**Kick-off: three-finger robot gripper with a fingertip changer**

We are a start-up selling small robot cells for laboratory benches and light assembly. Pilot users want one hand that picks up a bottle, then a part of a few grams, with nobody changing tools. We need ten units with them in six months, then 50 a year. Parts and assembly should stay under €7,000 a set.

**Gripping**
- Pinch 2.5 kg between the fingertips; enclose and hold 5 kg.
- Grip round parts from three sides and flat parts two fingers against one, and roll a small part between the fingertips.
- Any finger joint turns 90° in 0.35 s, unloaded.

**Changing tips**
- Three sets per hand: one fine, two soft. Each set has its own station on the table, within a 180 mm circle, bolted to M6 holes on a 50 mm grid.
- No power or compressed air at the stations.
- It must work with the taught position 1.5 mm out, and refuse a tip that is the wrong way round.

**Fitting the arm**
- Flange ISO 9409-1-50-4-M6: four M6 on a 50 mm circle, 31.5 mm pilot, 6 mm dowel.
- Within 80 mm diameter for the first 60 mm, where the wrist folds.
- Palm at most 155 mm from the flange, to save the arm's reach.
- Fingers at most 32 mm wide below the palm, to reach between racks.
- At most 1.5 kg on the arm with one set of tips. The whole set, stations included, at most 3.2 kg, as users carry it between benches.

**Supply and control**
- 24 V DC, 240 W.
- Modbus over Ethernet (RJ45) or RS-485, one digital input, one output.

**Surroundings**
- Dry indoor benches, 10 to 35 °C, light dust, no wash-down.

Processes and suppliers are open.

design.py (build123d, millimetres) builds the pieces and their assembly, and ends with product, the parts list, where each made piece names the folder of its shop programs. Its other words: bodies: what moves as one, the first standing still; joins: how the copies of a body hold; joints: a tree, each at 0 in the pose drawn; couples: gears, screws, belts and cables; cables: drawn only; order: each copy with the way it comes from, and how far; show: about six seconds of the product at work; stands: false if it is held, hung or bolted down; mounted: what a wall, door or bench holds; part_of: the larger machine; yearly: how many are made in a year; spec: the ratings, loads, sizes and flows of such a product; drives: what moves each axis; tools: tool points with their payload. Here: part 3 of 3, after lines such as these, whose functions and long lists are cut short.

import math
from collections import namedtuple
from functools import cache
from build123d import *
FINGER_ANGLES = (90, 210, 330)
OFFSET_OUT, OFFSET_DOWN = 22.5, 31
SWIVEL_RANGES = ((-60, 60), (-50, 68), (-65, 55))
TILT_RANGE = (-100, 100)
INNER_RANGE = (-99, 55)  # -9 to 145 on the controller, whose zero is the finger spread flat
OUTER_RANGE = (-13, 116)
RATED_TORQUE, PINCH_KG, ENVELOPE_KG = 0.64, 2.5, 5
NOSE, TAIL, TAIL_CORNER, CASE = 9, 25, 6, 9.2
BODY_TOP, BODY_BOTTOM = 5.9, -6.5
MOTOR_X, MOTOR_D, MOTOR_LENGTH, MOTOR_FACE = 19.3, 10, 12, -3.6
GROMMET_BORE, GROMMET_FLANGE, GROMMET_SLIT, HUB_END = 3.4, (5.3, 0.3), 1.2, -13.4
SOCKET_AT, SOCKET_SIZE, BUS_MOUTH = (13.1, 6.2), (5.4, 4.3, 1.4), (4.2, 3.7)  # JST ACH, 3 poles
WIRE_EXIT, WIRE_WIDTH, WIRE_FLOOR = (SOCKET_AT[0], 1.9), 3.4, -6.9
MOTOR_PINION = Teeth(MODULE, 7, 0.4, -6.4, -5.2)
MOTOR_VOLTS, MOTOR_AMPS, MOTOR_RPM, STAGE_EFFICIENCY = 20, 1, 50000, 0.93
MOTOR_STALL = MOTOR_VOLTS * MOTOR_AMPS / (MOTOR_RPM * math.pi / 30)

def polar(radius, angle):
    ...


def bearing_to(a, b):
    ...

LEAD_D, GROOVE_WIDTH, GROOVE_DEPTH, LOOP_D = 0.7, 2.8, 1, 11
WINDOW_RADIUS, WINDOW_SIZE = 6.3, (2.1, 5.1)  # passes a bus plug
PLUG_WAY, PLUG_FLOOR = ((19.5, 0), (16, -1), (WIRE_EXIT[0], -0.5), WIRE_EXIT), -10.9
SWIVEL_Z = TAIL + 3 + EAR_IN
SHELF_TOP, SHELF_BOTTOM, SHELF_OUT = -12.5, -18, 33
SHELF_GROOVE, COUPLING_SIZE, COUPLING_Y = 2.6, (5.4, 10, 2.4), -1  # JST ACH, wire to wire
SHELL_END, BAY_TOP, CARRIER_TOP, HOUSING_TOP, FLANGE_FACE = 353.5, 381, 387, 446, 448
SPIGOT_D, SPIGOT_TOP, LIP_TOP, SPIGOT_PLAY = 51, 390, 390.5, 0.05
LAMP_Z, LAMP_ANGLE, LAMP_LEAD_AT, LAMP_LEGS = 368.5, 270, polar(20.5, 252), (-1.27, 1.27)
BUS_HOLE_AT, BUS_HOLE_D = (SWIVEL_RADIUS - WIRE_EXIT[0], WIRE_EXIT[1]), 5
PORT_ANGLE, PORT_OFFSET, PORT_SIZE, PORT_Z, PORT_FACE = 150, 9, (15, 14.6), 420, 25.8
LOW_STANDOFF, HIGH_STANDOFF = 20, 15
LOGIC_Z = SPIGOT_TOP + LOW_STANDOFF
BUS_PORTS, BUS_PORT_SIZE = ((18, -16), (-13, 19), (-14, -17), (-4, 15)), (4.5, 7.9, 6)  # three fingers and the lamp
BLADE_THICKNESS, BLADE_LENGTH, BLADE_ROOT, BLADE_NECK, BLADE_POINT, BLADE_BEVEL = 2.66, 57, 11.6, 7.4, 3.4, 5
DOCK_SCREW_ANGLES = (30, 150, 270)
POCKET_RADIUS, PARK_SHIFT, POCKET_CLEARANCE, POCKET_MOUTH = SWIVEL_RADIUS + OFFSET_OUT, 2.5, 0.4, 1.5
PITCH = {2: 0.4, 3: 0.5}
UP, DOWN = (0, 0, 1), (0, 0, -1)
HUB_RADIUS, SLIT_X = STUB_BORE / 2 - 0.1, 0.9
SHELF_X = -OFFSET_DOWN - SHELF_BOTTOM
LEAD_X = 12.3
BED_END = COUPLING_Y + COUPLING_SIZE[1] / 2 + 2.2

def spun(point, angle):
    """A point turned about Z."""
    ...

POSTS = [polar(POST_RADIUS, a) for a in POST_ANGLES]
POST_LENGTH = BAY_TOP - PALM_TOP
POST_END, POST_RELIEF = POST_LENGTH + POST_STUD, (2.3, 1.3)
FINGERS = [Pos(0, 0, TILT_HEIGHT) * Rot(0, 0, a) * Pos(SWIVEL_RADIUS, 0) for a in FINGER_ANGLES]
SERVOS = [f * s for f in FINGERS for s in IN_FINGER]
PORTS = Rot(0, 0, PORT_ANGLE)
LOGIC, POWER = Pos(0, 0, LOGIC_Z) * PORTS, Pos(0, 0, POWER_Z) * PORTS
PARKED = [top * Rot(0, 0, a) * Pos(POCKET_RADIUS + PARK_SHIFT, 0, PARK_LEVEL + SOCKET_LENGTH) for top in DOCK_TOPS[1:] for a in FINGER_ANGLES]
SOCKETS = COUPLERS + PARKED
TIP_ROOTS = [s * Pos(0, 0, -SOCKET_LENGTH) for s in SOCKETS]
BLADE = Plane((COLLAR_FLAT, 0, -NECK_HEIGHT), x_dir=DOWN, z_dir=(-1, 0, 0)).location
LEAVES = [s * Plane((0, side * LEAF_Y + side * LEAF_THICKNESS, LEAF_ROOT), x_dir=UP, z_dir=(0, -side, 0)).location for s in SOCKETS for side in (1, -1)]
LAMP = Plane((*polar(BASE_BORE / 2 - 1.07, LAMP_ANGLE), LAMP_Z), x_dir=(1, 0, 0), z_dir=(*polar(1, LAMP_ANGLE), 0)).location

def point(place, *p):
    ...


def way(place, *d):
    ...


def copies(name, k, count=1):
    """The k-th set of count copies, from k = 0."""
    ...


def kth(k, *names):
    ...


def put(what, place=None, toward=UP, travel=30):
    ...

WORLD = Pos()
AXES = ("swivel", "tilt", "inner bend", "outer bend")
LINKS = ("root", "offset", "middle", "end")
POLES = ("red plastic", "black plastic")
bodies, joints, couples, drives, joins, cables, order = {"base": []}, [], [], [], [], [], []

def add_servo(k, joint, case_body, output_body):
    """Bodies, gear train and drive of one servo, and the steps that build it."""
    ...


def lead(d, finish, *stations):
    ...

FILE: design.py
LOOP_Z, LOOP_TURNS = HUB_END + 1, ((115, 3.2), (200, 3.1), (290, 3.2), (380, 3.4), (470, 4.2))  # angles and radii round the hub


def out_of_stub(case_body, ear_body, s):
    """A lead from a servo's board, out through its idler stub and the slit of the hub, and round the hub as a loose spiral."""
    spiral = [(case_body if a < 270 else ear_body, s, (*polar(r, a), LOOP_Z), (*polar(1, a + 90), 0)) for a, r in LOOP_TURNS]
    return [(case_body, s, (SLIT_X, -0.7, BODY_BOTTOM), DOWN), (case_body, s, (SLIT_X, -0.7, LOOP_Z + 2.2), DOWN), (case_body, s, (SLIT_X, 1.5, LOOP_Z), (-0.1, 1, 0)), *spiral]


def under_cap(case_body, ear_body, s):
    return [*out_of_stub(case_body, ear_body, s), (ear_body, s, (-4.4, 1.7, LOOP_Z + 0.3), (-0.65, -0.7, 0.35)), (ear_body, s, (-WINDOW_RADIUS, 0.3, -10.85), (-0.6, -0.3, 0.75)),
            (ear_body, s, (-8.8, 0, -10), (-1, 0, 0))]


def out_of_loop(case_body, ear_body, s):
    return [*out_of_stub(case_body, ear_body, s), (ear_body, s, (-4.4, 1.6, LOOP_Z), (-0.7, -0.7, 0)), (ear_body, s, (-7.5, 0.3, LOOP_Z), (-1, 0, 0))]


def into_plug(body, s):
    """The last stretch of a lead, which comes along a servo's back from its tail."""
    x, y = SOCKET_AT
    return [(body, s, (PLUG_WAY[0][0] + 1.5, 0, -10), (-1, 0, 0)), (body, s, (PLUG_WAY[1][0] - 0.4, -1.1, -10), (-1, 0, 0)), (body, s, (x + 0.1, 1.2, -9), (-0.1, 1, 0.85)),
            (body, s, (x, y - BUS_MOUTH[1] / 2, WIRE_FLOOR - 0.4), (0, 1, 0))]


def service_loop(k, end):
    """From the k-th port, once round under the logic board and down to a hole in the carrier. It lets the board be plugged in above the housing's rim."""
    start, radius = bearing_to((0, 0), spun(BUS_PORTS[k], PORT_ANGLE)) + 50, 7.5 + 1.5 * k
    sweep = (bearing_to((0, 0), end) - 70 - start - 180) % 360 + 180
    steps = math.ceil(sweep / 90)
    turns = [(start + sweep * i / steps, LOGIC_Z - 12 - 4 * i / steps) for i in range(steps + 1)]
    return [("base", LOGIC, (*BUS_PORTS[k], -7.5), DOWN), *[("base", WORLD, (*polar(radius, a), z), (*polar(1, a + 90), 0)) for a, z in turns], ("base", WORLD, (*end, SPIGOT_TOP), DOWN)]


def add_tip(k, name):
    """Socket, latch springs and tool of one exchangeable tip."""
    s, leaves = SOCKETS[k], LEAVES[2 * k : 2 * k + 2]
    steps = [put(kth(k, "Tip socket")), put(kth(k, "Keeper pin"), s, DOWN, 12)]
    joins.append([*kth(k, "Keeper pin", "Tip socket"), "glue"])
    for spring, screw, leaf in zip(copies("Latch spring", k, 2), copies("Latch screw", k, 2), leaves):
        steps += [put([spring], leaf, DOWN, 6), put([screw], leaf, DOWN, 8)]
    if k < 3:
        steps += [put(kth(k, "Blade collar"), s, DOWN, 6), put(kth(k, "Tip screw"), s, UP, 32), put(kth(k, "Tip blade"), s, (-1, 0, 0), 8), put(copies("Blade screw", k, 2), s, (-1, 0, 0), 10)]
    else:
        steps += [put([f"@{name} pad"], s, DOWN, 6), put(kth(k, "Tip screw"), s, UP, 32)]
        # The silicone is moulded round its primed core, not pushed on
        order.append({"group": f"{name} pad", "steps": [put(kth(k - 3, "Tip core")), put(kth(k - 3, "Rubber tip"), s, DOWN, 25)]})
        joins.append([*kth(k - 3, "Rubber tip", "Tip core"), "overmould"])
    order.append({"group": name, "steps": steps})

def add_finger(f):
    finger, frame = f"finger {f + 1}", FINGERS[f]
    root, shelf, middle, end = links = [f"{finger} {link}" for link in LINKS]
    names = [f"{finger} {axis}" for axis in AXES]
    s1, s2, s3, s4 = SERVOS[4 * f : 4 * f + 4]
    k1, k2, k3, k4 = range(4 * f, 4 * f + 4)
    caps, plugs = copies("Joint cap", f, 4), copies("Bus plug", f, 3)
    bodies[root] = [*kth(f, "Root bracket", "Side bracket"), *copies("Root screw", f, 2), *copies("Side screw", f, 2), plugs[1]]
    bodies[shelf] = [*kth(f, "Tilt arm", "Offset body", "Offset plate", "Lead coupling"), *copies("Bridge screw", f, 2), *copies("Offset screw", f, 2), *caps[:2]]
    bodies[middle] = [*kth(f, "Middle shell", "Middle plate"), *copies("Shell screw", f, 2), *copies("Plate screw", f, 2), *caps[2:], plugs[2]]
    bodies[end] = [*kth(f, "End shell", "End plate", "Coupler", "Tip socket", "Keeper pin", "Tip screw", "Blade collar", "Tip blade"), *copies("Shell screw", f + 3, 2), *copies("Plate screw", f + 3, 2),
                   *[c for name in ("Coupler screw", "Latch spring", "Latch screw", "Blade screw") for c in copies(name, f, 2)]]
    for name, on, moves, s, axis, span in zip(names, ["base", *links], links, (frame, s2, s3, s4), (UP, (1, 0, 0), (0, 1, 0), (0, 1, 0)), (SWIVEL_RANGES[f], TILT_RANGE, INNER_RANGE, OUTER_RANGE)):
        joints.append({"name": name, "type": "hinge", "on": on, "moves": moves, "at": point(s, 0, 0, 0), "axis": way(frame, *axis), "range": list(span)})
    for k, name, case_body, output_body in zip((k1, k2, k3, k4), names, ("base", root, middle, end), (root, shelf, shelf, middle)):
        add_servo(k, name, case_body, output_body)
    for k, holder in zip((k1, k2, k3, k4), kth(f, "Side bracket", "Offset body", "Offset plate", "Middle plate")):
        joins.append([*kth(k, "Idler bush"), holder, "press"])
    for k, holder in zip((k1, k2, k3, k4), kth(f, "Root bracket", "Tilt arm", "Offset body", "Middle shell")):
        joins.append([*kth(k, "Output gear"), holder, "press"])
    joins.extend([cap, holder, "press"] for cap, holder in zip(caps, kth(f, "Offset body", "Offset plate", "Middle shell", "Middle plate")))
    joins.extend([plug, *kth(k, "Bus socket"), "press"] for plug, k in zip(plugs, (k1, k2, k3)))  # the plugs have friction locks
    joins.extend([spring, *kth(f, "Coupler"), "snap"] for spring in copies("Latch spring", f, 2))
    joins.append([*kth(f, "Lead coupling", "Offset body"), "glue"])
    servo = [f"@{name} servo" for name in names]
    # A lead's plug is passed through the bush and the window of its plate or bracket before it is mated. Once that piece is on, the slack is wound round the hub.
    # At J2 the bush goes on the stub and the loop is wound first; the contacts of that lead go into the coupling's housing afterwards.
    order.extend([
        {"group": end, "steps": [
            put(kth(f, "End shell")), put([servo[3]], s4, DOWN, 24), put(copies("Shell screw", f + 3, 2), s4, UP, 12), put(kth(f, "End plate"), s4, DOWN, 6), put(copies("Plate screw", f + 3, 2), s4, DOWN, 12),
            put(kth(f, "Coupler"), frame, DOWN, 10), put(copies("Coupler screw", f, 2), frame, (-1, 0, 0), 10)]},
        {"group": f"{middle} side", "steps": [put(kth(f, "Middle plate")), put(kth(k4, "Idler bush"), s4, UP, 5)]},
        {"group": middle, "steps": [
            put(kth(f, "Middle shell")), put([servo[2]], s3, DOWN, 24), put(copies("Shell screw", f, 2), s3, UP, 12), put([plugs[2]], s3, DOWN, 6),
            put([f"@{end}"], s4, DOWN, 26), put(kth(k4, "Horn screw"), s4, UP, 6), put([f"@{middle} side"], s3, DOWN, 7), put(copies("Plate screw", f, 2), s3, DOWN, 12),
            put([caps[2]], s4, UP, 5), put([caps[3]], s4, DOWN, 5)]},
        {"group": f"{shelf} side", "steps": [put(kth(f, "Offset plate")), put(kth(k3, "Idler bush"), s3, UP, 5)]},
        {"group": shelf, "steps": [
            put([servo[1]]), put(kth(k2, "Idler bush"), s2, DOWN, 6), put(kth(f, "Offset body"), s2, DOWN, 8), put(kth(f, "Tilt arm"), s2, UP, 24), put(copies("Bridge screw", f, 2), s2, UP, 27),
            put(kth(k2, "Horn screw"), s2, UP, 6), put([plugs[1]], s2, DOWN, 6), put(kth(f, "Lead coupling"), frame, DOWN, 5),
            put([f"@{middle}"], s3, DOWN, 28), put(kth(k3, "Horn screw"), s3, UP, 6), put([f"@{shelf} side"], s3, DOWN, 7), put(copies("Offset screw", f, 2), s3, DOWN, 8),
            put([caps[0]], s3, UP, 5), put([caps[1]], s3, DOWN, 5)]},
        {"group": f"{root} side", "steps": [put(kth(f, "Side bracket")), put(kth(k1, "Idler bush"), s1, UP, 5)]},
        {"group": finger, "steps": [
            put([servo[0]]), put([plugs[0]], s1, DOWN, 6), put(kth(f, "Root bracket"), s1, UP, 6), put(kth(k1, "Horn screw"), s1, UP, 20),
            put([f"@{shelf}"], frame, DOWN, 20), put(copies("Root screw", f, 2), s2, UP, 12), put([f"@{root} side"], frame, UP, 40), put(copies("Side screw", f, 2), s2, DOWN, 12)]},
    ])
    add_tip(f, f"{finger} tip")
    bed, end_y = SHELF_BOTTOM + SHELF_GROOVE - COUPLING_SIZE[2] / 2, COUPLING_SIZE[1] / 2
    cables.extend(lead(LEAD_D, "black rubber", *stations) for stations in (
        [*service_loop(f, spun(BUS_HOLE_AT, FINGER_ANGLES[f])), ("base", s1, (*WIRE_EXIT, -9.7), UP), into_plug("base", s1)[-1]],
        [*out_of_loop("base", root, s1), (root, frame, (LEAD_X - 3, 0.1, SWIVEL_Z - LOOP_Z - 0.1), (1, 0, -0.1)), (root, frame, (LEAD_X - 0.7, 0, SWIVEL_Z + 9.5), DOWN), (root, frame, (10.9, 0, TAIL + 3), DOWN),
         *into_plug(root, s2)],
        [*out_of_loop(root, shelf, s2), (shelf, frame, (-LOOP_Z, 0, bed + 2.4), DOWN), (shelf, frame, (2.4 - LOOP_Z, 0.5, bed), (1, 0.5, 0)), (shelf, frame, (OFFSET_OUT - 4.7, BED_END - 2, bed), (0.2, 1, 0)),
         (shelf, frame, (OFFSET_OUT - 2.3, BED_END + 0.2, bed), (1, 0, 0)), (shelf, frame, (OFFSET_OUT, COUPLING_Y + end_y, bed), (0, -1, 0))],
        [*under_cap(middle, shelf, s3), (shelf, s3, (SHELF_X + 1, 0, -10), (-1, 0, 0)), (shelf, frame, (OFFSET_OUT, -7.4, bed), (0, 1, 0)), (shelf, frame, (OFFSET_OUT, COUPLING_Y - end_y, bed), (0, 1, 0))],
        [*under_cap(end, middle, s4), *into_plug(middle, s3)],
    ))


for f in range(3):
    add_finger(f)
for k in range(3, 9):
    add_tip(k, f"parked tip {k - 2}")
    joins.append([*kth(k, "Tip socket"), *kth(k // 3, "Release plate"), "rests"])

# Supply: 24 V DC, 10 A at the supply socket (two pins a pole), switched by the cell's safety relay; 10 A fuse on the power board, with a surge diode that also blows it on a reversed supply.
# Rails: three step-down converters on the power board give 20 V, 4 A, one for each finger; a regulator on the logic board gives 3.3 V, 0.3 A. They pass the stack header.
# Each finger port has a slow 2 A fuse, and behind it a surge diode that takes the braking energy of the motors and holds the rail under 26 V.
# Each servo: motor (20 V, 1 A at stall) on two leads from the bridge of its own board; absolute magnetic encoder on that board, under the magnet. There are no brakes.
# Each board works out its winding's heat from the measured current and a thermistor beside the motor, and cuts the current back at 100 C: stall is allowed for 0.5 s in 5.
# A grip is closed with that current and then held with less, as gear friction now helps: the rated torque is held with 0.15 A and 0.5 W, about 30 K above the air.
# Each finger: a ribbon of three fine-stranded cores (20 V, ground, data; AWG 28) from its port on the logic board to J1, and on through the idler stubs to J2, J3 and J4.
# Its plugs bear 2 A for good. Four motors at rated torque take 1.3 A; four at stall for 0.5 s in 5 make it 1.8 A rms.
# At each joint the ribbon stands on edge in a loose spiral of 32 mm, like a clock spring, which gives over 100 degrees each way and bends its strands by 0.15 %.
# It is fixed with silicone in the hub and in the link's groove, so nothing moves at the solder pads. It is drawn as one lead of its thickness
# The port leads go down through the carrier with their small plug first; the lamp's contacts go into their housing after threading.
# Ethernet ends at the network socket; RS-485 and the two I/O lines share the supply socket. A TVS array clamps the RS-485 pair where it enters the logic board.
for leg, finish in zip(LAMP_LEGS, POLES):
    stations = [*service_loop(3, LAMP_LEAD_AT), ("base", WORLD, (*LAMP_LEAD_AT, BAY_TOP - 1), DOWN)]
    cables.append(lead(0.6, finish, *[(body, Pos(leg / 3, 0) * place, *rest) for body, place, *rest in stations], ("base", LAMP, (leg, 0.25, -3.5), (0, -1, 0))))

joins += [["Palm pad-1", "Palm plate-1", "glue"], ["Status lamp-1", "Servo carrier-1", "glue"], ["Port frame-1", "Housing-1", "glue"],
          ["Arm dowel-1", "Arm adapter-1", "press"], ["Housing dowel-1", "Arm adapter-1", "press"],
          ["Network socket-1", "Logic board-1", "solder"], ["Stack socket-1", "Logic board-1", "solder"], ["Supply socket-1", "Power board-1", "solder"], ["Stack header-1", "Power board-1", "solder"]]
for k in range(4):
    joins += [[*kth(k, "Port socket"), "Logic board-1", "solder"], [*kth(k, "Port plug", "Port socket"), "press"]]  # friction locks

order += [
    {"group": "logic", "steps": [put(["Logic board-1"]), put(["Network socket-1", "Stack socket-1"], WORLD, UP, 10), put(copies("Port socket", 0, 4), WORLD, DOWN, 10), put(copies("Port plug", 0, 4), WORLD, DOWN, 10)]},
    {"group": "power", "steps": [put(["Power board-1"]), put(["Supply socket-1", "Stack header-1"], WORLD, DOWN, 10)]},
    {"group": "gripper", "steps": [
        put(["Servo carrier-1"]),
        {"put": ["Status lamp-1"], "path": [[*polar(-6, LAMP_ANGLE), 0], [0, 0, -20]]},
        *[step for f in range(3) for step in (put([f"@finger {f + 1}"], WORLD, DOWN, 40), put(copies("Carrier screw", f, 2), WORLD, UP, 22))],
        put(["Tie plate-1"], WORLD, DOWN, 230),
        put(copies("Tie screw", 0, 6), WORLD, DOWN, 12),
        put(copies("Palm post", 0, 3), WORLD, DOWN, 80),
        put(["Palm plate-1"], WORLD, DOWN, 130),
        put(copies("Palm screw", 0, 3), WORLD, DOWN, 10),
        put(["Palm pad-1"], WORLD, DOWN, 130),
        put(copies("Low standoff", 0, 3), WORLD, UP, 10),
        put(["Housing-1"], WORLD, UP, 30),
        put(copies("Housing screw", 0, 3), WORLD, UP, 65),
        put(["Port frame-1"], PORTS, (1, 0, 0), 12),
        put(["@logic"], WORLD, UP, 45),
        put(copies("High standoff", 0, 3), WORLD, UP, 42),
        put(["@power"], WORLD, UP, 32),
        put(copies("Board screw", 0, 3), WORLD, UP, 25),
        put(["Heat pad-1"], WORLD, UP, 20),
        *[put([f"@finger {f + 1} tip"], WORLD, DOWN, 19) for f in range(3)],
    ]},
    {"group": "hand", "steps": [
        put(["Arm adapter-1"]),
        put(["Arm dowel-1"], WORLD, UP, 12),
        put(["Housing dowel-1"], WORLD, UP, 10),
        put(copies("Arm screw", 0, 4), WORLD, DOWN, 30),
        put(["@gripper"], WORLD, DOWN, 30),
        *[put(kth(k, "Rim screw"), Rot(0, 0, a), (1, 0, 0), 10) for k, a in enumerate(FINGER_ANGLES)],
    ]},
]
for k, body in enumerate(("Tall dock body-1", "Low dock body-1", "Low dock body-2")):
    sideways = lambda name: [put([c], Rot(0, 0, a), (1, 0, 0), 14) for c, a in zip(copies(name, k, 3), DOCK_SCREW_ANGLES)]
    order += [
        {"group": f"dock {k + 1} top", "steps": [put(kth(k, "Dock top")), put(copies("Park magnet", k, 3), WORLD, DOWN, 26)]},
        put(kth(k, "Dock foot"), *([WORLD, UP, 10] if k else [])), *sideways("Foot insert"), put([body], WORLD, UP, 30), *sideways("Low dock screw"), *sideways("Body insert"),
        *([put(kth(k - 1, "Dock ring"), WORLD, UP, 30)] if k else []), put(kth(k, "Release plate"), WORLD, UP, 10), put([f"@dock {k + 1} top"], WORLD, UP, 18), *sideways("High dock screw"),
    ]
    joins += [[c, *kth(k, "Dock foot"), "press"] for c in copies("Foot insert", k, 3)] + [[c, body, "press"] for c in copies("Body insert", k, 3)]  # knurled and set hot
    joins += [[c, *kth(k, "Dock top"), "glue"] for c in copies("Park magnet", k, 3)]
order += [{"put": [f"@parked tip {k + 1}"], "path": [[-PARK_SHIFT * v for v in way(p, 1, 0, 0)], [0, 0, 75]]} for k, p in enumerate(PARKED)]
order.append(put(["@hand"], WORLD, UP, 30))


def pose(inner, outer, swivels=(0, 0, 0), tilt=0):
    return {f"finger {f + 1} {axis}": value for f in range(3) for axis, value in zip(AXES, (swivels[f], tilt, inner, outer))}


def made(material, finish, *names, **more):
    return {name: {"folder": name.lower().replace(" ", "_"), "material": material, "finish": finish, **more} for name in names}


def bought(what, *names, **more):
    return {name: {"bought": what, **more} for name in names}


def screw_thread(male, d, start, end, at=(0, 0)):
    return {"male": male, "d": d, "pitch": PITCH[d], "from": [*at, start], "to": [*at, end]}


ALUMINIUM, GREY, PALM_GREY, BLACK = "aluminium 6061-T6", "#85837a anodised", "#66645f anodised", "#1b1b1d anodised"
MOTOR = f"coreless DC motor {MOTOR_D} x {MOTOR_LENGTH}, {MOTOR_VOLTS} V, {MOTOR_RPM} rpm, {1000 * MOTOR_STALL:.1f} mN m and {MOTOR_AMPS} A at stall, with {MOTOR_PINION.count}-tooth pinion"
HOUSED = dict(material="PA6", finish="ivory plastic")
product = {
    "name": "Three-finger gripper with tip changer",
    "yearly": 50,
    "pieces": {
        **made(ALUMINIUM, BLACK, "Arm adapter", "Housing"),
        **made(ALUMINIUM, BLACK, "Servo carrier", threads=[screw_thread(False, 3, BAY_TOP, SPIGOT_TOP, at) for at in POSTS]),
        **made(ALUMINIUM, PALM_GREY, "Palm post", threads=[screw_thread(True, 3, POST_LENGTH + POST_RELIEF[1], POST_END)]),
        **made(ALUMINIUM, PALM_GREY, "Palm plate", "Tie plate"),
        **made(ALUMINIUM, "#747265 anodised", "Servo body", "Gear cover", "Back cover"),
        **made("aluminium 7075-T6", GREY, "Root bracket", "Tilt arm", "Offset body", "Middle shell"),  # their hexagons bear 330 MPa at stall, on full flats
        **made(ALUMINIUM, GREY, "Side bracket", "Offset plate", "Middle plate", "End shell", "End plate"),
        **made(ALUMINIUM, "#c9c9c6 anodised", "Coupler", "Tip socket"),
        **made(ALUMINIUM, "aluminium", "Tip core"),
        **made(ALUMINIUM, "#4c4b48 anodised", "Blade collar"),
        **made("stainless steel 420", "#55554e steel", "Tip blade"),
        **made("stainless spring steel 301", "stainless steel", "Latch spring", flexible=True),
        **made("stainless steel 304", "stainless steel", "Release plate"),
        **made("brass C360", "brass", "First wheel", "Second wheel"),
        **made("phosphor bronze", "bronze", "First pinion", "Tail bush"),  # the fastest gear is its own bearing on the hardened pin
        **made("case-hardening steel 16MnCr5", "steel", "Second pinion", "Third wheel", "Third pinion", "Fourth wheel", "Fourth pinion", "Output gear"),
        **made("resin", "black plastic", "Port frame"),
        **made("acetal (POM)", "black plastic", "Idler bush", "Lead grommet"),
        **made("acetal (POM)", "#7b796f plastic", "Joint cap"),
        **made("rubber NBR", "#3a3a3a rubber", "Palm pad"),
        **made("silicone", "#8fa0b0 rubber", "Heat pad"),
        **made("silicone", "white rubber", "Rubber tip"),
        **made("FR4", "green", "Logic board", "Power board", "Servo board"),
        **made("PETG", "#8c8d8f plastic", "Tall dock body", "Low dock body", "Dock ring", "Dock top"),
        **made("PETG", "#2a2a2b plastic", "Dock foot"),
        **bought(MOTOR, "Motor", material="steel", finish="nickel", grams=4),
        **bought(MOTOR, "Motor rotor", material="copper", finish="copper", grams=1),
        **bought("ball bearing 686, open, 6 x 13 x 3.5, 440 N static", "Main bearing inner ring", material="steel", finish="steel", grams=0.5),
        **bought("ball bearing 686, open, 6 x 13 x 3.5, 440 N static", "Main bearing outer ring", material="steel", finish="steel", grams=1.4),
        **bought("ring magnet NdFeB 4 x 2 x 1, diametric", "Encoder magnet", material="steel", finish="nickel", grams=0.07),
        **bought("block magnet NdFeB 10 x 10 x 3", "Park magnet", material="steel", finish="nickel", grams=2.3),
        **bought("hardened dowel pin 1.2 x 5", "Short gear pin", material="steel", finish="steel", grams=0.04),
        **bought("hardened needle roller 1.5 x 16", "Long gear pin", material="steel", finish="steel", grams=0.22),
        **bought("wafer head screw M2 x 4, head 7", "Horn screw", "Latch screw", material="steel", finish="steel", grams=0.3, threads=[screw_thread(True, 2, 0, -4)]),
        **bought("board socket JST ACH, 3 poles, pitch 1.2, 2 A", "Bus socket", grams=0.05, **HOUSED),
        **bought("crimp plug JST ACH, 3 poles, pitch 1.2, 2 A", "Bus plug", grams=0.05, material="PA6", finish="black plastic"),
        **bought("in-line plug and socket JST ACH, 3 poles, 2 A", "Lead coupling", grams=0.15, material="PA6", finish="black plastic"),
        **bought("board socket JST PH, 3 poles, pitch 2, 2 A", "Port socket", grams=0.2, **HOUSED),
        **bought("crimp plug JST PH, 3 poles, pitch 2, 2 A", "Port plug", grams=0.2, **HOUSED),
        **bought("RJ45 socket with magnetics", "Network socket", material="steel", finish="nickel", grams=6),
        **bought("Micro-Fit socket 2 x 4, 8.5 A a pin", "Supply socket", material="PA6", finish="black plastic", grams=2),
        **bought("pin socket 2 x 8, pitch 2, 3 A a pin", "Stack socket", material="PA6", finish="black plastic", grams=1),
        **bought("stacking pin header 2 x 8, pitch 2, 3 A a pin", "Stack header", material="brass", finish="gold", grams=1),
        **bought("LED 3", "Status lamp", finish="white plastic"),
        **bought("male-female hexagon standoff M3 x 20 + 6", "Low standoff", material="brass", finish="brass", grams=4.3, threads=[screw_thread(True, 3, 0, -6), screw_thread(False, 3, LOW_STANDOFF, LOW_STANDOFF - 7)]),
        **bought("male-female hexagon standoff M3 x 15 + 6", "High standoff", material="brass", finish="brass", grams=3.2, threads=[screw_thread(True, 3, 0, -6), screw_thread(False, 3, HIGH_STANDOFF, HIGH_STANDOFF - 7)]),
        **bought("ISO10642 M2x6", "Offset screw", "Blade screw"),
        **bought("ISO10642 M2x8", "Coupler screw"),
        **bought("ISO10642 M2x10", "Tie screw", "Root screw", "Shell screw", "Plate screw", finish="#77756d steel"),
        **bought("ISO10642 M2x18", "Case screw"),
        **bought("ISO10642 M3x8", "Palm screw", "Rim screw", "High dock screw", finish="blackened steel"),
        **bought("ISO10642 M3x12", "Low dock screw", finish="blackened steel"),
        **bought("ISO4762 M2x10", "Carrier screw", "Side screw", finish="#77756d steel"),
        **bought("ISO4762 M2x25", "Bridge screw"),
        **bought("ISO4762 M3x8", "Housing screw"),
        **bought("ISO4762 M3x10", "Tip screw"),
        **bought("ISO4762 M6x16", "Arm screw", hosted=True),
        **bought("ISO7045 M3x6", "Board screw"),
        **bought("ISO2338 6x10", "Arm dowel"),
        **bought("ISO2338 4x10", "Keeper pin"),
        **bought("ISO2338 2x6", "Housing dowel"),
        **bought("INSERT M3x4", "Foot insert", "Body insert"),
    },
    "bodies": bodies,
    # All screws of the gripper are set with a removable threadlocker, which is no join here
    "joins": joins,
    "joints": joints,
    "couples": couples,
    "drives": drives,
    # By friction alone, the changer's rubber tips carry 1.3 kg at the rated torque, and the 2.5 kg only for some seconds; the slim blades carry 0.4 kg, and are for small parts.
    "tools": [{"on": f"Tip blade-{f + 1}", "at": point(TIP_ROOTS[f] * BLADE, BLADE_LENGTH, 0, BLADE_THICKNESS), "payload_kg": round(PINCH_KG / 3, 2)} for f in range(3)],
    "cables": cables,
    "order": order,
    "show": [
        {"move": pose(-45, 59), "seconds": 1},
        {"move": pose(-45, 78), "seconds": 0.8},
        {"move": pose(-85, 60), "seconds": 1},
        {"move": pose(-70, 75, (0, 60, -60)), "seconds": 0.9},
        {"move": pose(-70, 60, (30, 30, 30), 35), "seconds": 0.9},
        {"move": pose(-45, 59), "seconds": 0.8},
        {"move": pose(0, 0), "seconds": 1},
    ],
    "stands": False,
    # The feet are bolted to the table by the cell's own M6 screws, which are left out
    "mounted": ["Arm adapter-1", *copies("Arm screw", 0, 4), *copies("Dock foot", 0, 3)],
    "part_of": "collaborative robot arm",
    "spec": {"grams": 1000 + 1800, "volts": 24, "watts": 240, "mates": [["Arm adapter-1", "PCD 50"]],
             "loads": [{"on": "Palm plate-1", "newtons": round(9.81 * ENVELOPE_KG), "way": list(UP)},
                       *[{"on": blade, "newtons": round(9.81 * PINCH_KG / 3, 1), "way": list(DOWN)} for blade in copies("Tip blade", 0, 3)]]},
}
